**Background**

Rehabilitation clinics teach people to walk again after a stroke or an injury. The patient wears a harness and must be partly carried, and caught in a fall, while the therapist's hands stay free. We need an overhead rail body-weight support trolley, with its track and harness bar. A small maker builds it to order for one clinic at a time, about 40 a year.

**Goals**

- Hold and lift 204 kg, at 0.25 m/s or faster.
- Relieve a walking patient of a steady 5 to 80 kg while the body rises and falls by 150 mm at up to 0.4 m/s.
- Follow the patient along the track at up to 2.24 m/s.
- Raise and lower the harness through at least 3 m, so that it reaches a person on the floor.
- Withstand a caught fall, taken as 4 kN straight down, and a steady 2 kN at 15° to either side.
- After a brake failure, let the patient sink no faster than 0.1 m/s. Allow lowering by hand without power.
- Put a stop control within reach of patient and therapist.

**Constraints**

- The rail's underside is 3 m over the floor. The first section is a 3 m straight and a half-turn of 1.2 m radius, set by the room. The ceiling has M16 anchors.
- The trolley is at most 950 mm long and 700 mm wide, and hangs at most 320 mm under the rail. It weighs at most 55 kg, so that two fitters can lift it on.
- The wall unit gives 48 V DC and 1,700 W. No cable may trail.
- The harness has two rings, 420 mm apart.
- Use is indoors, all day, over patients' heads.
- The maker is a machine shop with a few fitters. It has no hard moulds, and a bent rail is too large for its mills.

## Design

**Two jobs on one rope**

The brief asks for two different machines. One lifts 204 kg, or 2.0 kN, slowly. The other holds a small force steady while the body bobs at 0.4 m/s. I first try one winch for both. On a drum with 49 mm to the rope's middle, 2.0 kN takes 98 N m. A 1.9 N m, 5,000 rpm servo with an 80:1 strain wave gear at 73% gives 1.9 × 80 × 0.73 / 0.049 = 2.26 kN, at 0.32 m/s. That lifts, but it is too slow to follow. At 60:1 the rope reaches 0.43 m/s, but the motor would need 98 / (60 × 0.73) = 2.2 N m. So the winch only lifts and holds, and a second drive in the rope's path does the following.

That drive is a sliding pulley with half a turn of rope, pushed through two springs by a ball screw. The pulley moves half as far as the rope and bears twice its force. 80 kg means 1,570 N on the screw; a 1.9 N m servo on a 5 mm lead gives 2,150 N. At 3,000 rpm the plate moves at 250 mm/s and the rope at 0.5 m/s. A stroke of 102 mm gives 204 mm of rope.

The springs turn force into a length that a linear encoder can read. At 20 N/mm each, 80 kg shortens them by 39 mm from free. A tie rod keeps them 2 mm short, 40 N each, which equals 4 kg on the rope, so they stay seated at the lightest support.

Under the full static load the springs must not carry. The pulley's bush housings then meet stop rings on the screw plate, which rests through buffers and sleeves on the frame, so screw and motor are unloaded. The pull lies 36 mm over the rods. With bushes 61 mm apart, 4,000 × 36 / 61 / 2 = 1,180 N falls on each, against a rating of 4,000 N.

Standing this unit upright would be simplest for the rope. But its end plates are 371 mm apart, and I have 320 mm under the rail. It lies along the track, with two of the three pulleys flat, and the winch lies across behind it.

**Getting round a 1.2 m bend**

Four wheels on a rigid frame would be simple. With supports 470 mm apart, the rail would lie 11° askew at each end. Guide rollers 58 mm ahead of and behind the wheels would then be 58 × sin 11° = 11 mm out of place, while they have 0.4 mm at the web. So I use two swivelling bogies. They turn 11° in the bend, within their 20°.

The rope hangs nearer the front bogie, which takes 335/470 of it: 2.9 kN in a caught fall. With trolley weight and the drive wheel's preload, each of its two load wheels sees about 1.9 kN; they are rated 300 kg. Counter rollers under the flange's edges stop the trolley from rolling when the patient pulls sideways.

Driving a load wheel would save a mechanism, but with an empty harness one wheel carries about 120 N and slips near 65 N. Instead a separate polyurethane wheel presses up on the rail's underside. It sits on a rocker with two 260 N springs: 2 × 260 × 67 / 46 = 757 N, about 700 N after the drive's own weight. The 0.55 N m servo and 7:1 gearhead give 0.55 × 7 × 0.95 / 0.03175 = 115 N, and at 2.24 m/s the motor turns 4,720 rpm. An undriven wheel measures travel, because the driven one may slip. A light arm beside the exit pulley reads the rope's angle and so steers the travel motor.

The rail is a 150 × 84 mm aluminium I-section. Over the longest straight span, 1.7 m, a caught fall and the trolley give 4,500 × 1,700 / 4 / 116,000 = 16 MPa. At the joint a wheel's load spreads only one way, and the flange's root sees 1,900 × 23 / (23 × 9² / 6) = 141 MPa, against a yield of about 240. The rail joint needs care: both ends are drilled in jigs, so the distance between holes scatters. One round dowel locates the joint, and a diamond pin sets only the height. The run-out behind the bend is 0.8 m, so the trolley meets its end stop square.

**What holds the person**

In a caught fall the sliding pulley's bearing sees 8 kN against 10 kN static, so all three pulleys get a 61908. The gear sees 4,000 × 0.049 = 196 N m against a momentary limit of 332. The motor's 4 N m brake holds 4 × 80 / 0.049 = 6.5 kN. With the rope fully out, nearly seven turns stay on the drum, and the knot sits outside the flange, where it can be seen.

The exit pulley hangs in a fork, a lever whose nose presses on a compression load cell. The pivot is level with the pulley, so the rope's run along the trolley has no lever. The cell reads 79.5 / 71 = 1.12 times the upright pull: 4.5 kN in a fall, on a cell for 8.9 kN. A fairlead with two rollers takes side pull, so the angle arm carries only itself.

Stopping cuts drive torque on two channels and closes all three brakes. The stop button is a radio mushroom on the chest belt. If the winch brake fails, a dynamic brake shorts the motor. A button in the nose, pressed with a pole, lowers the patient from a battery; a yoke on the motor lifts the brake by hand.

**Forty a year, by a machine shop**

Frame, bogies and brackets are 6061 plate, milled, with edge holes drilled in jigs. Two round holes in the deck would not always fit a pair of dowels without a hand reamer, so one hole of each pair is a slot. Swivel posts and axles are turned from 42CrMo4. Cover beams, nose bracket and electronics tray are laser-cut and bent 5052. The large covers are vacuum-formed flame-retardant ABS, which needs only light tools and asks for draft and open shapes; pods, badge and cable combs are printed in resin. Motors, gears, bearings, sensors, drives, harness and shock absorbers are bought.

Power comes from a conductor bar on the rail's web through a collector on each bogie. Cables have loops at the swivels and sliding plates, and combs hold them.

The spring unit is built on the lower frame, the winch closes it from behind, and the deck goes on with the exit fork already under it. The lower frame's screws are tightened only then, so that the end plates can follow the deck's dowels. The electronics tray follows, then the bogies, the switchgear and the covers. Two holes in the coupling housing reach the clamp screws, so the screw motor can be changed in place.

**Against the brief**

- 204 kg: not shown yet. At 0.32 m/s the winch's 2.26 kN leaves only 13% for the pulleys' friction and the bar's weight, and the gear's 73% is an estimate. These losses have to be worked out, and a full lift measured.
- Steady relief: met in force, stroke and speed. How steady the force is must be tested.
- Travel at 2.24 m/s: the motor is fast enough, at 4,720 of 5,000 rpm, but the rolling resistance against its 115 N has no sum yet. The bogies pass the bend, but full speed through it is to be tested.
- Harness travel: met, 3.7 m.
- Caught fall straight down: to be tested with a drop. Pulley bearings, gear, brake, load cell, load wheels and straight rail pass by the sums above; the bent rail, which is also twisted, the fork's pivot, guide rods, wheel axles, deck, swivel posts and bar have no sum yet, and the harness has no rating.
- 2 kN at 15°: missed so far. With only six of nine hangers braced, I estimate 610 MPa in the hanger rod nearest the pull, just under the yield of class 8.8. So all nine have a brace, but their rods have no new sum yet, and a fall with that lean would still bend one. The rods need a clamped steel tube, sized so that such a fall leaves them well under yield. What the ceiling's anchors then bear must be worked out too, and the side pull tested.
- Sinking after a brake failure: estimated 80 mm/s if the winch's brake fails, to be tested. Missed if the ball screw's does: nothing then slows up to 204 mm of rope, so its motor needs a dynamic brake too.
- Lowering without power: to be tested with a light dummy, whose weight must drive the gear backwards.
- Stop control: met, on the front of the chest belt, at most 1.8 m over the floor.
- Size: met, about 861 × 636 mm of 950 × 700, and 285 mm of 320 under the rail.
- Mass: estimated 50 kg, to be weighed. With the drive off, even 55 kg brings 55 × 2.24² / 2 = 138 J to absorbers rated 150 J. Whether the other 12 J cover the motor's rotor and the swinging load must be worked out.
- Supply: met. Winch 24 A, travel 7 A and converter 2 A make 1,580 W. The ball screw's motor would add 15 A, so the controller lets it rest while the winch lifts. The winch's peak of 39 A alone would take 1,870 W, so the controller also holds the three drives together to 33 A: (33 + 2) × 48 = 1,680 W.
- All-day use: to be tested. A full 204 kg asks 98 N m of a gear with 82 N m nominal and a continuous limit of 113, so its life must be worked out from the buyer's daily lifts, and heat under the covers has no sum yet.
- No trailing cable, M16 hanger rods, eyelets 420 mm apart on the bar, and 40 a year without hard moulds: met.

Two more weak spots remain. Nothing catches the drum itself if the gear breaks, and the patient would drop. It needs an overspeed catch to the frame that stops 204 kg within the 4 kN of a caught fall; its size, room and mass have to be worked out. The short lead to the drum gives the rope a fleet angle of up to about 6°, and the pulleys bend it at only 89 / 8 = 11 times its diameter, so rope wear needs watching, and a wear test must set when the rope is replaced.

To the buyer: the model that follows doesn't have the drum's catch, the hanger rods' tubes or the screw motor's dynamic brake yet. All three hold up its release, and so do the rope's wear test and every sum and test still open above. Until then nobody may hang from it.

design.py (build123d, millimetres) builds the pieces and their assembly, and ends with product, the parts list, where each made piece names the folder of its shop programs. Part 1 of 6:

FILE: design.py
"""Overhead rail body-weight support trolley: rail section, two bogies, winch, series elastic unit, covers, bar and harness.

x runs across the rail, y along it toward the drive end, z up. Heights are given from the rail's underside; the rope hangs at x = 0, y = 0.
"""
import functools
import math
from collections import namedtuple

from build123d import *


# ---- covers
WALL = 2.7  # formed sheet after thinning
BOND = 0.2  # glue line between covers
INSET = WALL + BOND  # the black and blue covers lie inside the grey surround
RIM_Z, NOSE_Y, NOSE_X, NOSE_DRAFT = -88, 254, 121, 3
HULL_LOW, HULL_HIGH = -250, -70  # heights of the two plan outlines of the hull
PLAN_LOW = [(117, 249), (170, 205), (240, -100), (224, -421), (117, -485)]  # nose, cheek, waist, haunch, tail
PLAN_HIGH = [(117, 259), (181, 212), (278, -100), (273, -427), (117, -508)]
PLAN_R, CREASE_R, CHIN_R = 14, 7, 4.5
SILL = [(254, -138), (100, -169), (-100, -210), (-300, -230), (-490, -224)]  # y, z of the surround's underside at SILL_X
SILL_X, SILL_SLOPE = 230, 0.12
BORDER = [(104, RIM_Z), (60, -143), (-425, -195), (-490, -236)]  # y, z of the surround's upper edge
BORDER_R = 40
SILL_EDGE = [(254, 121), (112, 146), (0, 175), (-200, 196), (-400, 153), (-486, 122)]  # y, x of the surround's inner edge
KEEL = [(254, -153), (115, -187), (-111, -248), (-280, -271), (-455, -248), (-545, -226)]  # y, z of the belly's middle line
CROWN, CROWN_X = 18, 160  # the belly rises so much at this width
BULGE = (0.87, 0.995)  # between these fractions of SILL_EDGE the belly climbs to the surround
BELLY_LAP = 1.09  # and laps under it to this fraction
CHANNEL_X, CHANNEL_W, CHANNEL_DEPTH, CHANNEL_Y = 84, 40, 21, 120  # two channels fade out behind the nose
BELLY_TAIL = [(84, -497), (42, -546)]
NOSE_HOLE = (230, 22)  # y, diameter
SCALLOP = (88, 72, 11)  # in the nose's upper edge: half width at the rim and at the bottom, depth
SIDE_Y, SIDE_LAP = (114, -410), 14
BEZEL = [(112, 114), (163, -110), (54, -184)]
BEZEL_T, BEZEL_BEVEL = 6, (14, 4)  # the bevel round its window: width, depth
WINDOW = [(92, 58), (108, -66), (0, -122)]
INSERT_OPENING, INSERT_T = (-38, 38, -92, 55), 3.5
GLOSS = [(163, -106), (168, -200), (156, -300), (127, -400), (72, -500), (36, -541)]
BADGE = [(44, -192), (65, -240), (53, -345), (25, -446)]
GLOSS_BACK = BOND / 2  # its thinner glue line
GLOSS_FACE = GLOSS_BACK + WALL
GLOSS_LAP = 2  # the panel reaches so far under the badge
LIGHT_T, LIGHT_RIM, BADGE_T = 5, 4, 6
LIGHT_Y, LIGHT_WINDOW = -300, (56, 150)
POD = [(74, -400, -592, -224), (150, -400, -589, -225), (230, -407, -573, -216), (275, -425, -557, -204), (318, -456, -538, -183)]  # x, front, rear, bottom
POD_TOP, POD_WAIST, POD_FULL, POD_R, POD_LAP_Y = -91, -108, 2.6, 9, -394
CAP_TILT, CAP_T = 35, 2  # the cap faces back and down
CAP = [(313, 228), (144, 257), (144, 185), (181, 96), (262, 108), (313, 146)]  # its outline as seen square on
CAP_R = (6, 16, 80, 14, 120, 14)

BEAM_Y, BEAM_W, COVER_SCREW_Z, NOSE_SCREW_X = (80, -110, -403), 24, -103, 108
BEAM_T, BEAM_BEND_R, BEAM_ROOT, BEAM_SCREW_X = 4.76, 6, 40, (-60, 145)  # the covers sag 1 mm on them
Beam = namedtuple("Beam", "y sides root screws")  # the sides that it reaches out to, its width under the deck, x of its screws
FRONT_BEAM, MIDDLE_BEAM = Beam(BEAM_Y[0], (1, -1), BEAM_W, BEAM_SCREW_X), Beam(BEAM_Y[1], (1, -1), BEAM_ROOT, BEAM_SCREW_X)
RIGHT_REAR_BEAM, LEFT_REAR_BEAM = Beam(BEAM_Y[2], (1,), BEAM_ROOT, (126, 175)), Beam(BEAM_Y[2], (-1,), BEAM_ROOT, (BEAM_SCREW_X[0], -34))  # the sliding pulley runs between them
BEAMS = {"Front beam": FRONT_BEAM, "Middle beam": MIDDLE_BEAM, "Right rear beam": RIGHT_REAR_BEAM, "Left rear beam": LEFT_REAR_BEAM}
SHEET, BEND_R, TAB = 2.28, 2.5, 10  # brackets and tray; a tab reaches so far past its screw
CLINCH_HOLE, STANDOFF_HOLE = 5.4, 4.2  # for M4 clinch nuts and M3 clinch standoffs
NOSE_BRACKET = (118, 220)  # half width, rear edge
TONGUE, BUTTON_Z = (15, 215), -146  # the bracket's tongue holds the lowering button behind the nose's hole: half width, rear edge
BUTTON_D, BUTTON_HOLE, BUTTON_TRAVEL, BUTTON_L = 19, 19.2, 2.5, 37

# ---- rail: a 3 m straight, a return bend and its run-out, of the site's oval track
RAIL_W, RAIL_H, FLANGE_T, WEB_T, ROOT_R, RAIL_Y = 84, 150, 9, 6, 5, (-1150, 1850)
TRACK_R, BEND_LEAD, END_LEAD = 1200, 150, 800  # both bogies are out of the bend before the far stop
BEND_Y = RAIL_Y[1] + BEND_LEAD
SPLICE, SPLICE_BOLT_Y = (76, 110, 16), 35
JOINT_DOWELS, JOINT_DOWEL_L = [(x, RAIL_Y[1], FLANGE_T / 2) for x in (-30, 30)], 30  # they line up the running flanges and the webs
DIAMOND_D, DIAMOND_LAND, DIAMOND_W, DIAMOND_L = 4.9, 1.5, 4, 12  # the second is a diamond pin, which sets only the height: its head's diameter, lands, width and length
HANGER_Y, HANGER_BLOCK, HANGER_ROD, RAIL_BOLT_X = (-780, 920, 1450), (76, 50, 40), 430, 26
BEND_HANGERS, BEND_CLIPS = [(0, 0), (30, 0), (86, 0), (120, 0), (170, 0), (180, 620)], [(a, 0) for a in range(18, 180, 29)] + [(180, 400)]  # degrees into the bend, and further on
BRACE_Z, BRACE_ANGLE, BRACE_LENGTH, BRACE_BOLT = 262, 53, 620, 32  # its bolt sits so far up the channel from the rod
CONDUCTOR_X, CONDUCTOR_Z, CONDUCTOR_H, CLIP_BEAD, CLIP_Y = (9, 22), 103, 24, 0.5, range(-900, RAIL_Y[1], 650)
END_FEED_L = 40
STOP_T, STOP_SET_BACK, STOP_BOLT_Y, STOP_RIM = 50, 30, 15, 21  # the stops close the open ends of the track
ABSORBER_D, ABSORBER_L, ABSORBER_STROKE, ABSORBER_HEAD, ABSORBER_PROUD = 25, 110, 50, 14, 2  # M25 x 1.5; it takes the trolley's 125 J at 3 kN
BRAKING_RUN, MAGNET_D, MAGNET_T = 410, 12, 3  # a magnet on the web starts the braking so far before each absorber

# ---- frame
DECK_TOP, DECK_Z, FLOOR_TOP, FLOOR_Z = -66, -81, -205, -213
LEFT, RIGHT, FLOOR_RIGHT, REAR_RIGHT, EXIT_GAP = -70, 160, 110, 245, 20
SWING_GAP, SWING_Z = 38, (-180, -168)  # the frame opens so far to each side for the rope guide
FRONT_Y, REAR_Y = (-59, -40), (-446, -430)
DECK_TAIL = [(LEFT, REAR_Y[0]), (REAR_RIGHT, REAR_Y[0]), (REAR_RIGHT, -426), (RIGHT, -385)]
DECK_NOSE = [(RIGHT, 90), (196, 126), (196, 178), (40, 186), (22, NOSE_Y), (-22, NOSE_Y), (-44, 170), (LEFT, 100)]
DECK_WINDOWS = [(-45, 135, -292, -244), (48, 135, -382, -308), (-36, 32, -214, -146), (-32, 44, -114, -70), (40, 84, -4, 28), (110, 142, -25, 55)]
FLOOR_WINDOWS = [(30, 92, -415, -95), (-52, 12, -232, -156), (-52, 12, -342, -258), (-52, 12, -415, -368)]
CORNER_R = 8
ROPE_NOTCH, ROPE_RELIEF_X, ROPE_SLOT = (78, 96, -102), 137, (100, 222, -108)  # where the rope's legs pass the motor plate and the winch plate
SCALE_WINDOW = (76, 114, -177, -151)  # the linear encoder runs through the motor plate

# ---- series elastic unit
ROPE_D, ROPE_Z = 8, -92
PULLEY_R, PULLEY_RIM, PULLEY_W, GROOVE_R, GROOVE_FLARE = 44.5, 100, 14, 4.3, 12
KEEPER_R, KEEPER_H, KEEPER = PULLEY_RIM / 2 + 1.5, 16, [(65, 6), (65, -20), (24, -56)]
PULLEY_BEARING, PULLEY_LIP, PULLEY_COLLAR = (40, 62, 12), 56, 46  # 61908: 10 kN static, against 4 kN at the rated load and 8 kN in a caught fall
UNIT_X, ROD_Z, ROD_D, ROD_SPAN = PULLEY_R, -128, 20, 170
ROD_X = (UNIT_X - ROD_SPAN / 2, UNIT_X + ROD_SPAN / 2)
STROKE, SCREW_PLATE_Y, PULLEY_PLATE_Y = 102, (-175, -156), (-336, -304)
PLATE_Z, PLATE_HALF = (-155, -101), 110
BUSH_D, BUSH_L, BUSH_LIP, STOP_RING_T, BUFFER_D, BUFFER_L = 32, 45, 3, 4, 38, 10
BUSH_HOUSING_D, SPRING_SEAT_T, CARRIER_D = 42, 3, 38
CARRIER_Y = SCREW_PLATE_Y[1] - BUSH_LIP - BUSH_L - 1  # the rear end of the screw plate's bush carriers
SPRING_D, SPRING_WIRE, SPRING_COILS, SPRING_FREE = 55, 6, 5.5, 128  # 20 N/mm each, 41 N against the tie's nut, 1,080 N at the stop
SPRING_Y = PULLEY_PLATE_Y[1] + SPRING_SEAT_T
SPRING_FITTED = SCREW_PLATE_Y[0] - SPRING_Y
BUSH_HOUSING_Y = (REAR_Y[1] + BUFFER_L + STROKE / 2, CARRIER_Y - STOP_RING_T - STROKE / 2)
HOUSED_BUSH_Y = (BUSH_HOUSING_Y[0] + 2, BUSH_HOUSING_Y[1] - 1 - BUSH_L)  # 61 apart: 1,180 N on each 4,000 N bush under the full static load
STOP_SLEEVE_L = FRONT_Y[0] - SCREW_PLATE_Y[1] - STROKE / 2 - BUFFER_L
PILLAR_X, PILLAR_D, PILLAR_THREAD, PILLAR_BUFFER_D = (UNIT_X - 42, UNIT_X + 42), 16, 17, 20  # two pillars reach through the pulley plate and stop the screw plate
PILLAR_L = SCREW_PLATE_Y[0] - STROKE / 2 - BUFFER_L - REAR_Y[1]
SLIDE_TIE_X, SLIDE_TIE_Z, SLIDE_TIE_L, SLIDE_TIE_END = PILLAR_X[0], -146, 185, PULLEY_PLATE_Y[0]  # its nut keeps the springs seated under the lightest support
LEAD, NUT_D, NUT_PCD = 5, 28, 38  # ball screw 16 x 5, DIN 69051 nut
HOUSING_Y, HOUSING_W, HOUSING_FLANGE, NUT_SPACER_T = 31, 48, 24, 3
FIXED_BEARING_Y, BEARING_SHIM = (-53, -37), 0.5  # the pair stands out of the motor plate and centres the coupling housing
COUPLING_Y, COUPLING_L, COUPLING_HUB, CLAMP_SCREW_R = HOUSING_Y - 47, 34, 11, 10.5
CLAMP_SCREW_Z = (COUPLING_HUB / 2, COUPLING_L - COUPLING_HUB / 2)
SLEEVE_HEAD, SPACER_T, PILOT_DEPTH, COLLAR_D = 3.5, 2, 3, 26
SLIDING_PULLEY = (UNIT_X, sum(PULLEY_PLATE_Y) / 2, ROPE_Z)
FIXED_PULLEY = (129.5, 148, ROPE_Z)  # set so far out that the rope clears the next turn on the drum all the way up
FIXED_SPACER_T = DECK_Z - (ROPE_Z - PULLEY_W / 2 + PULLEY_BEARING[2])  # it hangs under the deck with its lip on top of its bearing
PULLEY_FEET = [((*SLIDING_PULLEY[:2], PLATE_Z[1]), (0, 0, 1)), ((*FIXED_PULLEY[:2], DECK_Z), (0, 0, -1))]  # where each flat pulley's sleeve stands, and its way
EXIT = (-PULLEY_R, ROPE_Z - PULLEY_R)  # y, z of the exit pulley
FORK_GAP, FORK_W, FORK_H, FORK_THROAT, FORK_NOSE, EXIT_PIN_D = 16.4, 27, 40, 66, 118, 12
FORK_PIVOT, FORK_PIN_D, FORK_BRACKET_T, FORK_TOE = (35, EXIT[1]), 16, 16, (84, 1)  # level with the pulley, so that the rope's run along the rail has no lever; toe: y, gap
FORK_TOP, EXIT_FLANGE, KEEPER_ARC = EXIT[1] + FORK_H / 2, 1.1, (68, 49, 30)
CELL_Y, CELL_D, CELL_L, CELL_BUTTON = 106, 25, 14, 2  # the cell bears 1.12 times the rope's upright pull
ARM_X, ARM_L, ARM_BRACKET_X, GUIDE = (-35, -27), 65, (-46, -36), (-36, 30, 20, 6)
GUIDE_SLOT = 50  # the rope never reaches its ends: the fairlead takes all side pull
ROPE_ROLLER_D, ROPE_ROLLER_L, ROLLER_PIN_D = 16, 91, 8
FAIRLEAD_TILT, FAIRLEAD_DROP, FAIRLEAD_T, FAIRLEAD_ROLLER_X, FAIRLEAD_PIN_L = 15, 80.5, 14, 13, 120  # it lies in the belly's slope, so far under the rope arm's axis
FAIRLEAD, FAIRLEAD_WINDOW, WINDOW_BEVEL, WEDGE_Y = (-36, 36, -108, 32), (-24, 24, -68, 24), 2, (-88, -54)
SCALE_X, SCALE_Y, SCALE_ROD_L, SONAR, SONAR_CABLE = 95, (-245, -65), 160, (90, -140), (62, -178)

# ---- winch
WINCH = (-507, -146)  # y, z of its axis
GEAR_PLATE_X, GEAR_D, GEAR_PCD, GEAR_FACE, OUTPUT_PCD, WINCH_RATIO = (LEFT, -52), 107, 96, 8, 42, 80  # size 25 strain wave unit
DRUM_X, DRUM_D, DRUM_BORE, DRUM_PILOT, DRUM_FLANGE, DRUM_PITCH, DRUM_R = (35, 219), 96, 70, 72, 114, 9, 49  # DRUM_R: to the rope's middle
FLANGE_W, TIE_R, TURNS, FIRST_TURN, HUB_D = 6, 29, 18, 9, 70
ANCHOR_BEND, ANCHOR_KNOT = 8, 22  # the rope's end runs out through the hub's flange, and is knotted where it can be seen and reached
GUARD_R, GUARD_ANGLE, GUARD_SHAFT_X = 62.5, -40, (-61, 239)  # two rollers lie 1.5 over the turns and keep them in their groove
GUARD = (WINCH[0] + GUARD_R * math.cos(math.radians(GUARD_ANGLE)), WINCH[1] + GUARD_R * math.sin(math.radians(GUARD_ANGLE)))
BRACKET_X, SENSOR_CAP_L, SENSOR_CAP_PCD, SENSOR_SCREW_Z = (233, REAR_RIGHT), 24, 52, 7.5
LIMIT_SWITCH = (38, 38)  # diameter, length
ROPE_OUT = (-280, 3420)  # 3.7 m; at the top the knot stays 24 under the fairlead when the spring unit has drawn in all it can
Servo = namedtuple("Servo", "square length pilot pcd shaft shaft_length socket")
WINCH_SERVO, SCREW_SERVO, TRAVEL_SERVO = Servo(70, 175, 60, 75, 11, 23, 157), Servo(60, 150, 50, 70, 14, 30, 132), Servo(58, 130, 40, 63, 9, 20, 112)
SERVO_FLANGE, PLUG_RISE, PLUG_NECK, PLUG_L, PLUG_SPAN = 8, 42, 22, 75, 28
RELEASE_Z, RELEASE_GAP, RELEASE_EYE, RELEASE_ANGLE = -120, 3, 68, 15  # the yoke that lifts the winch brake by hand, on the motor

# ---- bogies, each about its swivel
BOGIE_Y = (135, -335)
BLOCK_Z, BLOCK_HALF, SIDE_X, LEG_HALF = (-62, -30), 21, (46, 62), 30  # one side plate bears a caught fall of 4 kN alone
SIDE_SCREW_Z, SIDE_SCREW_Y, SIDE_DOWEL_Z = -39, 13.5, -54
WHEEL_D, WHEEL_X, AXLE_D = 64, (11, 41), 12
WHEEL_Z = FLANGE_T + WHEEL_D / 2
ROLLER_D, ROLLER_Y, ROLLER_Z = 40, 58, (26, 46)
ROLLER_X = WEB_T / 2 + ROLLER_D / 2 + 0.4  # room for the web's tolerance and its coat
ROLLER_BRACKET = (24, 12)  # width, height
COUNTER_X, COUNTER_T, COUNTER_FOOT = 22, 32, (32, -42)  # a roller under each edge of the flange holds the bogie against roll: its inner face, its bracket, the foot's half width and top
COUNTER = (-BLOCK_HALF - ROLLER_D / 2 - 2, -ROLLER_D / 2 - 0.4)  # y, z of their axis
COUNTER_RELIEF = 14  # the cutter runs out into the stem, so that no fillet stands under the rollers
END_SWITCH, END_SWITCH_D, END_SWITCH_L, END_SWITCH_TIP = (35, 60), 12, 70, 10  # y and z in the side plate; its face is so far from the rail's middle
LUG_Z, LUG_X, LUG_W, LUG_PITCH = (16, 30), SIDE_X[1] + 18, 28, 16
POST_D, POST_HEAD, THRUST_Z, SWIVEL_BUSH_D = 20, (32, 4), -36, 23
DRIVE_D, DRIVE_W, DRIVE_Y, DRIVE_SEAT, TRAVEL_RATIO = 63.5, 40, 55, 15, 7
DRIVE_Z = -DRIVE_D / 2
CHEEK_X, CHEEK_FRONT, CHEEK_TOP, PIVOT, TAIL_Z = (SIDE_X[1] + 2.25, SIDE_X[1] + 15.75), 96, -4, (9, -16), -40
CHEEK_MID = sum(CHEEK_X) / 2
BRIDGE_Z, BRIDGE_RELIEF = (-58, -8), (24, 5)  # the relief in its upper edge: half width, depth
GEARHEAD_L, GEARHEAD_PCD = 60, 52
PRELOAD_D, PRELOAD_WIRE, PRELOAD_COILS, PRELOAD_FITTED, PRELOAD_FREE = 13, 2.5, 8, 34, 40  # 260 N each press the wheel on with 700 N
ENCODER_WHEEL_D, ENCODER_WEB, ENCODER_REACH = 32, 4, 42  # the wheel's far face is so far from the encoder's
ENCODER, ENCODER_PIVOT = (-76, -ENCODER_WHEEL_D / 2), (-PIVOT[0], PIVOT[1])
FINGER_Y, ENCODER_LUG_Y, ENCODER_SPRING_Z, POCKET_DEPTH = (-20, -4), (-72, -38), sum(LUG_Z) / 2, 4
ENCODER_SPRING_D, ENCODER_SPRING_WIRE, ENCODER_SPRING_COILS, ENCODER_SPRING_FREE = 10, 1.2, 10, 36  # 31 N hold the measuring wheel on the rail with 15 N
ENCODER_SPRING_FITTED = FINGER_Y[0] - ENCODER_LUG_Y[1] + 2 * POCKET_DEPTH
BUMPER_D, BUMPER_L, REAR_BUMPER_Z, FRONT_BUMPER_Z = 20, 15, -38, -73
BUMPER_FOOT = (-405, 10)  # y of its toe, height

# ---- electrics
TRAY_Z, TRAY_TOP, TRAY_LEFT, TRAY_LIP = -178, -94, -212, 20
UNIT_MID, UNIT_EARS = -143, 110  # the units on the tray: middle, spacing of their screws
DRIVE_YS, DRIVE_BOX = (-368, -326, -284), (98, 36, 72)
CONVERTER_Y, CONVERTER_BOX, BATTERY_Y, BATTERY_BOX = -134, (98, 28, 62), -86, (98, 52, 68)
BOARD, BOARD_Y, BOARD_HOLES, STANDOFF_L = (116, 100), -206, (106, 90), 10
Unit = namedtuple("Unit", "at box ears way")  # on the deck: its middle, its size, and the spacing and the way of its two screws
FEED_BLOCK, FUSE_BLOCK = Unit((134, -192), (50, 44, 36), 62, (0, 1, 0)), Unit((-2, -180), (84, 84, 38), 96, (0, 1, 0))
CONTACTORS = [Unit((76, y), (40, 40, 58), 52, (1, 0, 0)) for y in (-216, -168)]
CHOPPER, DYNAMIC_BRAKE = Unit((85, -97), (70, 41, 35), 82, (0, 1, 0)), Unit((6, -92), (90, 60, 45), 102, (1, 0, 0))
RECEIVER, RESISTOR = Unit((62, 12), (60, 44, 28), 72, (1, 0, 0)), Unit((140, -96), (50, 28, 36), 64, (0, 1, 0))
DECK_UNITS = [FEED_BLOCK, FUSE_BLOCK, *CONTACTORS, CHOPPER, DYNAMIC_BRAKE, RECEIVER, RESISTOR]
EDGE_PLUGS = {"ultrasonic": 16, "linear encoder": 2, "drum": -14, "light": -28}  # along the board's inner edge
TOP_PLUGS = {"arm": (42, 43), "contactors": (26, 43), "converter": (8, 43), "receiver": (-7, 43), "button": (-26.5, 43), "battery": (-42, 43), "load cell": (50, 28), "front switch": (17, 30),
             "winch brake": (17, 21), "rear switch": (40, -43), "travel encoder": (6, -43), "drives": (-31, -43)}
OVER, UNDER = -52, -192  # heights of the cables over the deck and under the sliding plates
FEEDS = [(-127, -173, 10.5), (-115, -185, 9), (-104, -195.5, 7.5)]  # x and y of each drive's feed, and its diameter
CONVERTER_FEED_Y, ENCODER_WAY, TRAVEL_WAY_YS = -143, (-241, -62), (-20, -34)
COMB_X, FLOOR_COMB_X, COMB_T = -58, 21, 10
LIGHT_PLUG = (0, -34)
LIGHT_BOARD, LIGHT_HOLES, LIGHT_POST = (40, 122), (30, 110), 35

# ---- bar and harness
BAR_HALF, BAR_Z, BAR_END_Z, BAR_TOP, BAR_CROWN = 250, -848, -785, -745, 55
EYE_X, EYE_Z, CORE_T, PAD_T, PAD_RIM = 210, -820, 16, 4, 7
BAR_EAR = (47, 12, 6)  # the ends of the cover's flap on the crown: x, width, height
EYELET = (34, 22, 18)  # flange, shank, bore
CARABINER_WIRE, CARABINER_R, CARABINER_L = 10, 22, 67
CARABINER_Z = EYE_Z - 18.2
RING_Z = CARABINER_Z - CARABINER_L - CARABINER_R + 8.2
RING_H, STRAP_W = 48, 48
TORSO, CHEST_Z, WAIST_Z, CUFF_Z, CUFF_X, CUFF_R = (190, 128), (-1595, -1545), (-1870, -1690), (-2160, -2030), 100, 90
STOP_BOX, STOP_CLIP, MUSHROOM_D, MUSHROOM_TRAVEL = (56, 84, 26), (20, 36, 8.2), 36, 4  # the radio stop button, clipped to the front of the chest belt
KNOT_Z = -634
RAIL_HEIGHT = -CUFF_Z[0]  # the harness hangs down to z = 0

# ---- fasteners; those that turn or shake and have no lock nut are set with threadlocker
CLEAR = {3: 3.4, 4: 4.5, 5: 5.5, 6: 6.6, 8: 9, 10: 11}
PITCH = {3: 0.5, 4: 0.7, 5: 0.8, 6: 1, 8: 1.25, 10: 1.5, 16: 2}
CORE = {3: 2.5, 4: 3.3, 5: 4.2, 6: 5, 8: 6.8, 10: 8.5, 16: 14}
CAP_HEAD = {3: 5.5, 4: 7, 5: 8.5, 6: 10, 8: 13}
KEY = {3: 2.5, 4: 3, 5: 4, 6: 5, 8: 6}
LEAD_IN = 0.5
N7, P7 = 0.02, 0.04  # a seat that holds an outer ring is so much smaller; P7 in a pulley, whose ring turns under the load and has C3 clearance
PRESSED, R7 = 0.03, 0.04  # and a hole that holds a hardened pin, or a drawn cup
BONDED = 0.03  # play of a seat that is filled with retaining compound
SLIP = 0.03  # an oversize reamer lets the side plates and the drum slide onto their dowels
UP, DOWN, AHEAD, BACK, OUT, IN = (0, 0, 1), (0, 0, -1), (0, 1, 0), (0, -1, 0), (1, 0, 0), (-1, 0, 0)
FAIRLEAD_UP = Vector(0, -math.sin(math.radians(FAIRLEAD_TILT)), math.cos(math.radians(FAIRLEAD_TILT)))
FAIRLEAD_PLANE = Plane(Vector(0, 0, EXIT[1]) - FAIRLEAD_UP * FAIRLEAD_DROP, x_dir=OUT, z_dir=FAIRLEAD_UP)


def circle(diameter, count, start=0):
    return [(diameter / 2 * math.cos(a), diameter / 2 * math.sin(a)) for a in (math.radians(start + 360 * k / count) for k in range(count))]


# A row of screws: thread, length, what the shank passes before the thread, where the heads bear, and the side that they are on.
Screws = namedtuple("Screws", "size length grip points side")
FRONT_MID, REAR_MID = sum(FRONT_Y) / 2, sum(REAR_Y) / 2
DECK_SCREWS = Screws(6, 20, 8.5, [(x, y, DECK_Z + 8.5) for y, xs in ((FRONT_MID, (-61, -29, 32, 60, 104, 127)), (REAR_MID, (-55, -28, 28, 80, 234))) for x in xs], UP)
DECK_DOWELS = [(-45, FRONT_MID), (115.5, FRONT_MID), (-42, REAR_MID), (42, REAR_MID), (0, -8), (0, 28)]
FLOOR_SCREWS = Screws(6, 20, 8, [(x, y, FLOOR_Z) for y, xs in ((FRONT_MID, (-62, -47, 47, 95)), (REAR_MID, (-45, 20, 95))) for x in xs], DOWN)
WEDGE_SCREWS = Screws(6, 20, 8, [(x, y, FLOOR_TOP) for x in (-13, 13) for y in (-62, -80)], UP)
FAIRLEAD_SCREWS = Screws(6, 20, 7.5, [(x, y, FAIRLEAD_T / 2 - 7.5) for x in (-28, 28) for y in (-82, -98)], DOWN)  # about the fairlead's plane
FORK_BRACKET_SCREWS = Screws(8, 35, DECK_TOP - DECK_Z, [(0, y, DECK_TOP) for y in (8, 48)], UP)
KEEPER_SCREWS = Screws(4, 20, 11.5, [(x, -6, 11.5) for x in (-58.5, 58.5)], UP)  # about a flat pulley's foot
PILLAR_SCREWS = Screws(6, 25, 9.5, [(x, REAR_Y[1] - 9.5, ROD_Z) for x in PILLAR_X], BACK)
ROD_SCREWS = [((ROD_X[0] - ROD_D / 2 - 16, FRONT_MID, ROD_Z), IN), ((ROD_X[1] + ROD_D / 2 + 16, FRONT_MID, ROD_Z), OUT)]
HOUSING_SCREWS = Screws(5, 30, 19, [(UNIT_X + x, FRONT_Y[0], ROD_Z + z) for x in (-18, 18) for z in (-18, 18)], BACK)
SCREW_MOTOR_SCREWS = Screws(5, 20, SERVO_FLANGE, [(UNIT_X + x, HOUSING_Y + SERVO_FLANGE, ROD_Z + z) for x, z in circle(SCREW_SERVO.pcd, 4, 45)], AHEAD)
NUT_SCREWS = Screws(5, 20, 10, [(UNIT_X + x, SCREW_PLATE_Y[1] + 10, ROD_Z + z) for x, z in circle(NUT_PCD, 4, 45)], AHEAD)
ARM_BRACKET_SCREWS = Screws(4, 30, 19, [(sum(ARM_BRACKET_X) / 2, FRONT_Y[0], z) for z in (-104, -156)], BACK)
GUIDE_SCREWS = Screws(3, 12, 3, [(sum(ARM_X) / 2, y, EXIT[1] - ARM_L - 3) for y in (-4.5, 4.5)], DOWN)
SCALE_SCREWS = Screws(4, 25, 18, [(SCALE_X + x, sum(SCREW_PLATE_Y) / 2, PLATE_Z[0] - 18) for x in (-10, 10)], DOWN)
SCALE_ROD_SCREWS = Screws(4, 25, 18, [(SCALE_X, SLIDING_PULLEY[1] + y, PLATE_Z[0] - 18) for y in (-8, 8)], DOWN)
GEAR_PLATE_SCREWS = Screws(6, 30, 16, [(sum(GEAR_PLATE_X) / 2, REAR_Y[1], z) for z in (-104, -143, -176)], AHEAD)
DRUM_BRACKET_SCREWS = Screws(6, 30, 16, [(sum(BRACKET_X) / 2, REAR_Y[1], WINCH[1] + z) for z in (-16, 24)], AHEAD)
WINCH_MOTOR_SCREWS = Screws(5, 20, SERVO_FLANGE, [(LEFT - SERVO_FLANGE, WINCH[0] + y, WINCH[1] + z) for y, z in circle(WINCH_SERVO.pcd, 4, 45)], IN)
GEAR_SCREWS = Screws(5, 35, 22, [(GEAR_PLATE_X[1] + 22, WINCH[0] + y, WINCH[1] + z) for y, z in circle(GEAR_PCD, 8, 22.5)], OUT)
HUB_SCREWS = Screws(8, 30, 20, [(x, y, 20) for x, y in circle(OUTPUT_PCD, 6, 30)], UP)  # about the drum's axis, from the gear's face
DRUM_START, DRUM_END = DRUM_X[0] - GEAR_FACE, DRUM_X[1] - GEAR_FACE
TIE_RODS = Screws(6, 205, DRUM_END + FLANGE_W + 7 - DRUM_START - 4, [(x, y, DRUM_END + FLANGE_W + 7) for x, y in circle(2 * TIE_R, 6)], UP)
DRUM_DOWEL = (-40.5, 0)
SENSOR_CAP_SCREWS = Screws(4, 12, 4, [(BRACKET_X[1] + 4, WINCH[0] + y, WINCH[1] + z) for y, z in circle(SENSOR_CAP_PCD, 3, 60)], OUT)
BEAM_SCREWS = Screws(5, 16, BEAM_T, [(x, beam.y, DECK_Z - BEAM_T) for beam in BEAMS.values() for x in beam.screws], DOWN)
NOSE_SCREWS = Screws(5, 12, SHEET, [(x, 230, DECK_Z - SHEET) for x in (-21, 21)], DOWN)
TRAY_SCREWS = Screws(5, 12, SHEET, [(LEFT - SHEET, y, z) for y, top in ((FRONT_MID, -108), (REAR_MID, -122)) for z in (top, -160)], IN)
UNIT_SCREWS = Screws(4, 10, 3, [(UNIT_MID + s * UNIT_EARS / 2, y, TRAY_Z + 3) for y in (*DRIVE_YS, CONVERTER_Y, BATTERY_Y) for s in (-1, 1)], UP)
BOARD_POSTS = [(UNIT_MID + sx * BOARD_HOLES[0] / 2, BOARD_Y + sy * BOARD_HOLES[1] / 2) for sx in (-1, 1) for sy in (-1, 1)]
LIGHT_POSTS = Screws(3, 6, 0, [(sx * LIGHT_HOLES[0] / 2, LIGHT_Y + sy * LIGHT_HOLES[1] / 2, FLOOR_Z) for sx in (-1, 1) for sy in (-1, 1)], DOWN)
POWER_SCREWS = Screws(4, 10, 3, [tuple(Vector(*unit.at, DECK_TOP + 3) + Vector(unit.way) * s * unit.ears / 2) for unit in DECK_UNITS for s in (-1, 1)], UP)
FEED_COMB_SCREWS = Screws(4, 10, 3, [(COMB_X, y, DECK_TOP + 3) for y in (-130, -210)], UP)
MOTOR_COMB_SCREWS = Screws(4, 10, 3, [(COMB_X, y, DECK_TOP + 3) for y in (-5, 9)], UP)
SENSOR_COMB_SCREWS = Screws(4, 10, 3, [(FLOOR_COMB_X, y, FLOOR_TOP + 3) for y in (-178, -232)], UP)
BUMPER_BLOCK_SCREWS = Screws(6, 50, 40, [(x, REAR_MID, DECK_TOP + 40) for x in (-11, 11)], UP)
EARTH_SCREW = Screws(5, 10, 1, [(151, -141, DECK_TOP + 1)], UP)
HANGER_SCREWS = Screws(8, 25, FLANGE_T, [(s * RAIL_BOLT_X, 0, RAIL_H - FLANGE_T) for s in (-1, 1)], DOWN)
STOP_SCREWS = Screws(8, 25, FLANGE_T, [(s * RAIL_BOLT_X, y, FLANGE_T) for y in (-STOP_BOLT_Y, STOP_BOLT_Y) for s in (-1, 1)], UP)
STOP_Y = RAIL_Y[0] + STOP_SET_BACK
ABSORBER_TIP = STOP_T / 2 + ABSORBER_PROUD + ABSORBER_STROKE + ABSORBER_HEAD  # from the middle of its stop
SPLICE_SCREWS = HANGER_SCREWS._replace(points=[(x, RAIL_Y[1] + s * SPLICE_BOLT_Y, z) for s in (-1, 1) for x, _, z in HANGER_SCREWS.points])
CLIP_SCREWS = Screws(5, 10, 4, [(WEB_T / 2 + 4, 0, CONDUCTOR_Z + 24)], OUT)
# on the +x side of a bogie; the other side is the same, turned about the swivel
SIDE_SCREWS = Screws(6, 25, 9.5, [(SIDE_X[0] + 9.5, s * SIDE_SCREW_Y, SIDE_SCREW_Z) for s in (-1, 0, 1)], OUT)
SIDE_DOWELS = [(SIDE_X[0], s * SIDE_SCREW_Y, SIDE_DOWEL_Z) for s in (-1, 1)]
ROLLER_BRACKET_SCREWS = Screws(5, 25, SIDE_X[1] - SIDE_X[0], [(SIDE_X[1], y, ROLLER_Z[1] + ROLLER_BRACKET[1] / 2) for y in (-7, 7)], OUT)
LUG_SCREWS = Screws(5, 25, LUG_X - SIDE_X[1], [(LUG_X, s * LUG_PITCH / 2, sum(LUG_Z) / 2) for s in (-1, 1)], OUT)
ENCODER_SCREWS = Screws(3, 8, ENCODER_WEB, [(CHEEK_X[0], ENCODER[0] + y, ENCODER[1] + z) for y, z in circle(28, 3, 90)], IN)
GEARHEAD_SCREWS = Screws(5, 20, CHEEK_X[1] - CHEEK_X[0], [(CHEEK_X[0], DRIVE_Y + y, DRIVE_Z + z) for y, z in circle(GEARHEAD_PCD, 4, 45)], IN)
TRAVEL_MOTOR_SCREWS = Screws(4, 16, SERVO_FLANGE, [(CHEEK_X[1] + GEARHEAD_L + SERVO_FLANGE, DRIVE_Y + y, DRIVE_Z + z) for y, z in circle(TRAVEL_SERVO.pcd, 4, 45)], OUT)
BRIDGE_SCREWS = Screws(5, 16, 6, [(s * CHEEK_MID, CHEEK_FRONT + 6, z) for s in (-1, 1) for z in (-15, -33, -51)], AHEAD)
SPRING_SEAT_SCREWS = Screws(4, 8, 0, [(s * CHEEK_MID, -ROLLER_Y, TAIL_Z) for s in (-1, 1)], UP)
# behind the drive bogie's block; the idler's block is turned round
COUNTER_BRACKET_SCREWS = Screws(8, 45, COUNTER_T, [(s * COUNTER_X, -BLOCK_HALF - COUNTER_T, (BLOCK_Z[0] + COUNTER_FOOT[1]) / 2) for s in (-1, 1)], BACK)
COUNTER_SCREWS = [Screws(8, 35, ROLLER_Z[1] - ROLLER_Z[0], [(s * (COUNTER_X + ROLLER_Z[1] - ROLLER_Z[0]), *COUNTER)], (s, 0, 0)) for s in (1, -1)]


# ================================================================ features that many pieces share

def facing(point, side, x_dir=None):
    """A plane at a point whose z points to that side."""
    return Plane(point, x_dir=x_dir or (AHEAD if abs(side[0]) > 0.9 else OUT), z_dir=side)


def bore(points, side, diameter, depth, start=0):
    """Holes that begin so far behind the points and run away from that side."""
    with Locations(*[facing(p, side).offset(-start) for p in points]):
        Cylinder(diameter / 2, depth, align=(Align.CENTER, Align.CENTER, Align.MAX), mode=Mode.SUBTRACT)


def seat(points, side, diameter, depth):
    """A fitting bore with its lead-in."""
    bore(points, side, diameter, depth)
    with Locations(*[facing(p, side) for p in points]):
        Cone(diameter / 2 - LEAD_IN, diameter / 2 + LEAD_IN, 2 * LEAD_IN, align=(Align.CENTER, Align.CENTER, Align.MAX), mode=Mode.SUBTRACT)


def tapped(points, side, size, depth, start=0):
    """Blind threads; the core hole runs two pitches further."""
    bore(points, side, size, depth, start)
    bore(points, side, CORE[size], depth + 2 * PITCH[size], start)


def clearance_for(screws, sunk=False):
    bore(screws.points, screws.side, CLEAR[screws.size], screws.grip)
    if sunk:
        bore(screws.points, screws.side, CAP_HEAD[screws.size] + 1, 20, -20)


def threads_for(screws, right_through=0):
    if right_through:
        bore(screws.points, screws.side, screws.size, right_through, screws.grip)
    else:
        tapped(screws.points, screws.side, screws.size, math.ceil(screws.length - screws.grip + 1.5 * PITCH[screws.size]), screws.grip)


def moved_along(screws, ys):
    return screws._replace(points=[(x, y + dy, z) for dy in ys for x, y, z in screws.points])


def moved_to(screws, place):
    return screws._replace(points=[tuple((place * Pos(p)).position) for p in screws.points], side=tuple((place * Pos(screws.side)).position - place.position))


def span(u0, u1, v0, v1):
    return [(u0, v0), (u1, v0), (u1, v1), (u0, v1)]


def across(y):
    """The plane across the rail at y: u is x, v is z, and it extrudes toward -y."""
    return Plane.XZ.offset(-y)


def along(x):
    """The plane along the rail at x: u is y, v is z, and it extrudes toward +x."""
    return Plane.YZ.offset(x)


def level(z):
    return Plane.XY.offset(z)


def turned(points, lead=LEAD_IN):
    """Half the section of a round piece from (diameter, z) corners; the outside corners are chamfered."""
    corners = [Vector(d / 2, z) for d, z in points]
    turn = sum(a.cross(b).Z for a, b in zip(corners, corners[1:] + corners[:1]))
    section = []
    for before, here, after in zip(corners[-1:] + corners[:-1], corners, corners[1:] + corners[:1]):
        a, b = before - here, after - here
        if lead and here.X and abs(a.dot(b)) < 1e-6 and a.cross(b).Z * turn < 0 and min(a.length, b.length) > 2.4 * lead:
            section += [here + a.normalized() * lead, here + b.normalized() * lead]
        else:
            section.append(here)
    return outline([(p.X, p.Y) for p in section], plane=Plane.XZ)


def shaft(*rows, bore_d=0):
    """The corners of a stepped shaft from rows of (diameter, from z, to z)."""
    return [(bore_d, rows[0][1]), *[(d, z) for d, z0, z1 in rows for z in (z0, z1)], (bore_d, rows[-1][2])]


# ================================================================ covers

def through(rows, t):
    """The smooth curve through rows of (t, value), at t."""
    return sum(v * math.prod((t - b) / (a - b) for b, _ in rows if b != a) for a, v in rows)


def steps(start, end, count):
    return [start + (end - start) * k / count for k in range(count + 1)]


def both_sides(half):
    """A closed outline from its +x half."""
    return half + [(-x, y) for x, y in reversed(half) if x]


def outline(points, radius=0, plane=Plane.XY):
    """A polygon on a plane, with one corner radius or one for each corner."""
    radii = radius if isinstance(radius, (tuple, list)) else [radius] * len(points)
    turns_left = sum(a[0] * b[1] - a[1] * b[0] for a, b in zip(points, points[1:] + points[:1])) > 0
    with BuildSketch(plane) as sketch:
        Polygon(*(points if turns_left else points[::-1]), align=None)
        for point, r in zip(points, radii):
            if r:
                fillet(sketch.vertices().sort_by_distance(point)[0], r)
    return sketch.sketch


def grown(sketch, amount):
    with BuildSketch() as larger:
        add(sketch)
        offset(amount=amount)
    return larger.sketch


def hull_plan(points, z, inset):
    nose, cheek, waist, haunch, tail = points
    with BuildSketch(Plane.XY.offset(z)) as plan:
        with BuildLine():
            Polyline(haunch, tail, (50, tail[1]), (50, nose[1]), nose, cheek)
            ThreePointArc(cheek, waist, haunch)
        make_face()
        fillet([plan.vertices().sort_by_distance(p)[0] for p in (cheek, haunch)], PLAN_R)
        if inset:
            offset(amount=-inset, kind=Kind.INTERSECTION)
    return plan.sketch


@functools.cache
def hull_wall(inset):
    """The +x half of the hull with its leaning sides, so far inside the skin."""
    with BuildPart() as wall:
        loft([hull_plan(PLAN_LOW, HULL_LOW, inset), hull_plan(PLAN_HIGH, HULL_HIGH, inset)], ruled=True)
    return wall.part


def sill_z(x, y):
    return through(SILL, y) - SILL_SLOPE * (SILL_X - abs(x))


@functools.cache
def hull(inset, crease=CREASE_R):
    """The same, cut to the surround's underside and rounded at the crease."""
    with BuildPart() as body:
        add(hull_wall(inset))
        with BuildSketch(Plane.YZ) as under:
            with BuildLine():
                sill = Spline([(y, sill_z(0, y) + inset) for y in steps(280, -520, 10)])
                Polyline(sill @ 1, (-520, -330), (280, -330), sill @ 0)
            make_face()
        extrude(amount=320, dir=(1, 0, SILL_SLOPE), mode=Mode.SUBTRACT)
        floor = max((f for f in body.faces() if f.normal_at().Z < -0.9), key=lambda f: f.area)
        fillet([e for e in floor.edges() if e.center().X > NOSE_X], crease - inset)
    return body.part


def below_border(lift=0):
    """Side view of what the grey surround takes of the hull."""
    edge = [(y, z + lift) for y, z in BORDER]
    return outline([(280, RIM_Z + lift), *edge, (-490, -300), (280, -300)], (0, 0, BORDER_R, BORDER_R, 0, 0, 0), Plane.YZ)


def inside_sill():
    with BuildSketch() as plan:
        with BuildLine():
            edge = Spline([(through(SILL_EDGE, y), y) for y in steps(SILL_EDGE[0][0], SILL_EDGE[-1][0], 10)])
            Polyline(edge @ 1, ((edge @ 1).X, -520), (0, -520), (0, 280), (NOSE_X, 280), edge @ 0)
        make_face()
    return plan.sketch

@functools.cache
def make_right_surround():
    with BuildPart() as cover:
        add(hull(0))
        add(hull(WALL), mode=Mode.SUBTRACT)
        extrude(below_border(), 320, mode=Mode.INTERSECT)
        extrude(inside_sill(), 320, dir=(0, 0, -1), mode=Mode.SUBTRACT)
    return cover.part


def mirrored(piece):
    with BuildPart() as other:
        add(mirror(piece, Plane.YZ, mode=Mode.PRIVATE))
    return other.part


def make_left_surround():
    return mirrored(make_right_surround())


def on_wall(y, inset, side=1):
    """A plane at a cover screw on the hull's side: its normal points out, its x runs level."""
    wall = max((f for f in hull_wall(INSET).faces() if f.normal_at().X > 0.8), key=lambda f: f.area)
    point, normal = (Vector(side * v.X, v.Y, v.Z) for v in wall.find_intersection_points(Axis((0, y, COVER_SCREW_Z), OUT))[0])
    return Plane(point, x_dir=Vector(UP).cross(normal), z_dir=normal).offset(INSET - inset)


def side_cover_outline():
    (y0, z0), (y1, z1), (y2, z2), _ = BORDER
    front, rear = SIDE_Y
    low = z1 + (z2 - z1) * (rear - y1) / (y2 - y1) - SIDE_LAP
    return outline([(front, RIM_Z), (front, RIM_Z - SIDE_LAP), (y1 + 8, z1 - SIDE_LAP), (rear, low), (rear, RIM_Z)], (0, 0, BORDER_R, 0, 0), Plane.YZ)


@functools.cache
def make_right_side_cover():
    with BuildPart() as cover:
        add(hull_wall(INSET))
        add(hull_wall(INSET + WALL), mode=Mode.SUBTRACT)
        extrude(side_cover_outline().moved(Pos(150, 0, 0)), 170, mode=Mode.INTERSECT)
        with Locations(*[on_wall(y, INSET) for y in BEAM_Y]):
            Cylinder(CLEAR[4] / 2, 12, mode=Mode.SUBTRACT)
    return cover.part


def make_left_side_cover():
    return mirrored(make_right_side_cover())


def crown_z(x, y):
    return through(KEEL, y) + CROWN * (x / CROWN_X) ** 2


def belly_z(x, y):
    """The belly's outside: crowned in the middle, climbing to a flange on the surround."""
    t = min(max((abs(x) / through(SILL_EDGE, max(y, -486)) - BULGE[0]) / (BULGE[1] - BULGE[0]), 0), 1)
    climb = t ** 3 * (10 - 15 * t + 6 * t * t)
    across = min(abs(abs(x) - CHANNEL_X) / CHANNEL_W, 1)
    channel = CHANNEL_DEPTH * (max(y - CHANNEL_Y, 0) / (NOSE_Y - CHANNEL_Y)) ** 2 * math.cos(across * math.pi / 2) ** 2
    return (crown_z(x, y) + channel) * (1 - climb) + (sill_z(x, y) + WALL + 0.15) * climb


def skin_section(height, xs, spacing, station, inset):
    """A section above a skin, so far inside it; it leans as the nose does."""
    lean = math.tan(math.radians(NOSE_DRAFT))
    place = lambda x, z: Vector(x, station + (z - COVER_SCREW_Z) * lean, z)
    points = []
    for x in xs:
        y = place(x, height(x, place(x, height(x, station)).Y) + inset).Y
        sx, sy = (height(x + 0.01, y) - height(x - 0.01, y)) / 0.02, (height(x, y + 0.01) - height(x, y - 0.01)) / 0.02
        rise = inset * math.sqrt(1 + sx * sx + sy * sy) / (1 + sx * sx)
        points.append(place(x - sx * rise, height(x, y) + rise))
    a, b, top = points[0], points[-1], HULL_HIGH + inset
    sides = Wire.make_polygon([b, place(b.X, top), place(a.X, top), a], close=False)
    return Face(Wire([Edge.make_spline(points, parameters=spacing), *sides.edges()]))


def on_nose(x, inset):
    """A plane on the belly's front wall, at the height of its screws."""
    lean = math.radians(NOSE_DRAFT)
    return facing((x, NOSE_Y, COVER_SCREW_Z), (0, math.cos(lean), -math.sin(lean))).offset(-inset)


@functools.cache
def belly(inset, chin=CHIN_R):
    half = [*steps(0, 0.8, 8)[1:], *steps(0.84, 1.02, 9), 1.06, 1.12, 1.2, 1.3]
    spacing = [-f for f in reversed(half)] + [0] + half
    with BuildPart() as body:
        loft([skin_section(belly_z, [f * through(SILL_EDGE, max(y, -486)) for f in spacing], spacing, y, inset) for y in steps(NOSE_Y - inset, -570, 20)])
        fillet(body.faces().sort_by(Axis.Y)[-1].edges().sort_by(SortBy.LENGTH)[-1], chin - inset)
    return body.part


@functools.cache
def crown(inset):
    """All that lies above the belly's crowned middle, so far inside it."""
    xs = steps(-190, 190, 6)
    with BuildPart() as body:
        loft([skin_section(crown_z, xs, steps(0, 1, 6), y, inset) for y in steps(140, -560, 14)])
    return body.part


def belly_outline():
    with BuildSketch() as plan:
        with BuildLine():
            flange = Spline([(BELLY_LAP * through(SILL_EDGE, y), y) for y in steps(205, -455, 8)])
            Polyline(flange @ 1, *BELLY_TAIL, (0, BELLY_TAIL[-1][1]), (0, 270), (NOSE_X - 1, 270), (NOSE_X - 1, 235), flange @ 0)
        make_face()
        fillet(plan.vertices().sort_by_distance((NOSE_X - 1, 235))[0], 20)
        mirror(about=Plane.YZ)
    return plan.sketch


def window_outline():
    return outline(both_sides(WINDOW), (18, 18, 90, 18, 18))


def light_window():
    with BuildSketch() as plan:
        with Locations((0, LIGHT_Y)):
            RectangleRounded(*LIGHT_WINDOW, 12)
    return plan.sketch


def nose_hole():
    with BuildSketch() as plan:
        with Locations((0, NOSE_HOLE[0])):
            Circle(NOSE_HOLE[1] / 2)
    return plan.sketch


def scallop(y):
    """The bay in the nose's upper edge, on the plane across the rail at y."""
    rim, bottom, depth = SCALLOP
    return outline(both_sides([(rim, HULL_HIGH), (rim, RIM_Z), (bottom, RIM_Z - depth)]), plane=across(y))


def make_belly_cover():
    with BuildPart() as cover:
        add(belly(0))
        add(belly(WALL), mode=Mode.SUBTRACT)
        extrude(belly_outline().moved(Pos(0, 0, RIM_Z)), 220, dir=(0, 0, -1), mode=Mode.INTERSECT)
        for opening in (window_outline(), light_window(), nose_hole()):
            extrude(opening, 320, dir=(0, 0, -1), mode=Mode.SUBTRACT)
        extrude(scallop(NOSE_Y), 10, both=True, mode=Mode.SUBTRACT)
        with Locations(*[on_nose(s * NOSE_SCREW_X, 0) for s in (-1, 1)]):
            Cylinder(CLEAR[4] / 2, 12, mode=Mode.SUBTRACT)
    return cover.part


def overlay(plan, inner, outer):
    """A layer that follows the belly's crown between two insets, trimmed to a plan outline."""
    with BuildPart() as layer:
        extrude(plan.moved(Pos(0, 0, -120)), 200, dir=(0, 0, -1))
        add(crown(outer), mode=Mode.INTERSECT)
        add(crown(inner), mode=Mode.SUBTRACT)
    return layer.part


def lowest_face(piece):
    return max((f for f in piece.faces() if f.normal_at().Z < -0.7), key=lambda f: f.area)


def bezel_outline():
    return outline(both_sides(BEZEL), (34, 12, 30, 30, 12, 34))


def make_rope_bezel():
    with BuildSketch() as plan:
        add(bezel_outline())
        add(window_outline(), mode=Mode.SUBTRACT)
    with BuildPart() as bezel:
        add(overlay(plan.sketch, -BOND, -BOND - BEZEL_T))
        fillet(lowest_face(bezel).outer_wire().edges(), 4)
        chamfer(lowest_face(bezel).inner_wires()[0].edges(), *BEZEL_BEVEL, reference=lowest_face(bezel))
    return bezel.part


def insert_outline():
    with BuildSketch() as plan:
        add(grown(window_outline(), 10))
        add(outline(span(*INSERT_OPENING), CORNER_R), mode=Mode.SUBTRACT)
    return plan.sketch


def make_rope_insert():
    return overlay(insert_outline(), INSET + INSERT_T, INSET)


def gloss_window():
    return grown(badge_outline(), -GLOSS_LAP)


def gloss_outline():
    with BuildSketch() as plan:
        with BuildLine():
            edge = Spline(GLOSS)
            Polyline(edge @ 1, (0, GLOSS[-1][1]), (0, GLOSS[0][1] - 30), (GLOSS[0][0] - 20, GLOSS[0][1]), edge @ 0)
        make_face()
        mirror(about=Plane.YZ)
        add(grown(bezel_outline(), 1), mode=Mode.SUBTRACT)
        fillet(plan.vertices().group_by(Axis.Y)[0], 25)
        add(gloss_window(), mode=Mode.SUBTRACT)
    return plan.sketch


def make_gloss_panel():
    return overlay(gloss_outline(), -GLOSS_BACK, -GLOSS_FACE)


def badge_outline():
    return outline(both_sides(BADGE), (20, 80, 300, 14, 14, 300, 80, 20))


def make_light_guide():
    return overlay(grown(badge_outline(), LIGHT_RIM), -GLOSS_FACE - BOND, -GLOSS_FACE - BOND - LIGHT_T)


def make_badge():
    base = -GLOSS_FACE - 2 * BOND - LIGHT_T
    with BuildPart() as badge:
        add(overlay(badge_outline(), base, base - BADGE_T))
        fillet(lowest_face(badge).edges(), 4.5)
    return badge.part


def pod_section(x, inset):
    front, rear, bottom = (through([(row[0], row[k]) for row in POD], x) for k in (1, 2, 3))
    flare = [math.hypot(1, through([(row[0], row[k]) for row in POD], x + 1) - v) for k, v in ((1, front), (2, rear), (3, bottom))]
    front, rear, bottom = front - inset * flare[0], rear + inset * flare[1], bottom + inset * flare[2]
    middle, half, deep = (front + rear) / 2, (front - rear) / 2, POD_WAIST - bottom
    points = [Vector(x, rear, HULL_HIGH + inset), Vector(x, rear, (POD_WAIST + HULL_HIGH) / 2)]
    for turn in steps(0, math.pi, 12):
        c, s = math.cos(turn), math.sin(turn)
        r = (abs(c) ** POD_FULL + abs(s) ** POD_FULL) ** (-1 / POD_FULL)
        points.append(Vector(x, middle - half * r * c, POD_WAIST - deep * r * s))
    points += [Vector(x, front, points[1].Z), Vector(x, front, points[0].Z)]
    return Face(Wire([Edge.make_spline(points, parameters=list(range(len(points)))), Edge.make_line(points[-1], points[0])]))


@functools.cache
def pod(inset):
    """The body of the +x winch pod, so far inside its skin."""
    with BuildPart() as body:
        loft([pod_section(x, inset) for x in steps(POD[0][0] - max(inset, 0), POD[-1][0] - inset, 8)])
        fillet(body.faces().sort_by(Axis.X)[-1].edges().sort_by(SortBy.LENGTH)[-1], POD_R - inset)
    return body.part


@functools.cache
def make_right_pod():
    with BuildPart() as lap:  # carries the hull's side on into the pod
        add(hull_wall(0))
        extrude(outline([(POD_LAP_Y, -80), (-470, -80), (-470, -240), (POD_LAP_Y, -240)], plane=Plane.YZ.offset(150)), 170, mode=Mode.INTERSECT)
    with BuildPart() as surround_room:
        add(hull_wall(-0.5))
        extrude(below_border(0.5), 320, mode=Mode.INTERSECT)
    with BuildPart() as cover:
        add(pod(0))
        add(lap.part)
        add(pod(WALL), mode=Mode.SUBTRACT)
        add(hull_wall(WALL), mode=Mode.SUBTRACT)
        add(surround_room.part, mode=Mode.SUBTRACT)
        split(bisect_by=Plane.XY.offset(POD_TOP), keep=Keep.BOTTOM)
        with Locations(on_wall(BEAM_Y[2], INSET)):
            Cylinder(CLEAR[4] / 2, 12, mode=Mode.SUBTRACT)
    return cover.part


def make_left_pod():
    return mirrored(make_right_pod())


@functools.cache
def make_right_pod_cap():
    tilt = math.radians(CAP_TILT)
    view = Plane((0, 0, 0), x_dir=(1, 0, 0), z_dir=(0, -math.cos(tilt), -math.sin(tilt)))
    with BuildPart() as cap:
        extrude(outline(CAP, CAP_R, view.offset(485)), 150)
        add(pod(-BOND - CAP_T), mode=Mode.INTERSECT)
        add(pod(-BOND), mode=Mode.SUBTRACT)
    return cap.part


def make_left_pod_cap():
    return mirrored(make_right_pod_cap())


# ================================================================ sheet metal

def flange_section(plane, z_top, flat, reach, sheet=SHEET, radius=BEND_R):
    """A flat under z_top that bends down into a tab whose outside lies in the plane, seen along the bend: u out, v up."""
    out = Vector(plane.z_dir.X, plane.z_dir.Y, 0).normalized()
    lean, outer = math.asin(-plane.z_dir.Z), radius + sheet
    normal, down = Vector(math.cos(lean), -math.sin(lean)), Vector(-math.sin(lean), -math.cos(lean))
    v = z_top - outer - plane.origin.Z
    centre = Vector((-outer - v * normal.Y) / normal.X, v)
    halfway, up = (normal + Vector(0, 1)).normalized(), Vector(0, 1)
    start, tip = centre - Vector(flat, 0), down * reach
    view = Plane(plane.origin, x_dir=out, z_dir=out.cross(Vector(UP)))
    with BuildSketch(view) as section:
        with BuildLine():
            Polyline(centre + up * outer, start + up * outer, start + up * radius, centre + up * radius)
            Polyline(centre + normal * outer, tip, tip - normal * sheet, centre + normal * radius)
            for r in (radius, outer):
                ThreePointArc(centre + up * r, centre + halfway * r, centre + normal * r)
        make_face()
    bend_start = view.from_local_coords((centre.X, v + outer))
    return section.sketch, bend_start, out, 90 + math.degrees(lean), -(centre + normal * outer).dot(down)


def beam_tab(y, side):
    return on_wall(y, INSET + WALL + BOND, side)


def beam_flange(beam, side):
    return flange_section(beam_tab(beam.y, side), DECK_Z, TAB, TAB, BEAM_T, BEAM_BEND_R)


def beam_plan(beam, reaches):
    """Its outline: parallel between its screws, and tapering to each tab. reaches: by side, how far it runs past the start of the bend."""
    corners = []
    for side, x in ((1, beam.screws[1] + TAB), (-1, beam.screws[0] - TAB)):
        tip = []
        if side in beam.sides:
            _, start, out, _, _ = beam_flange(beam, side)
            edge = [start + out * reach for reach in reaches[side]]
            half = Vector(UP).cross(out) * BEAM_W / 2
            tip = [p - half for p in edge] + [p + half for p in reversed(edge)]
        corners += [(x, beam.y - side * beam.root / 2), *[(p.X, p.Y) for p in tip], (x, beam.y + side * beam.root / 2)]
    return corners
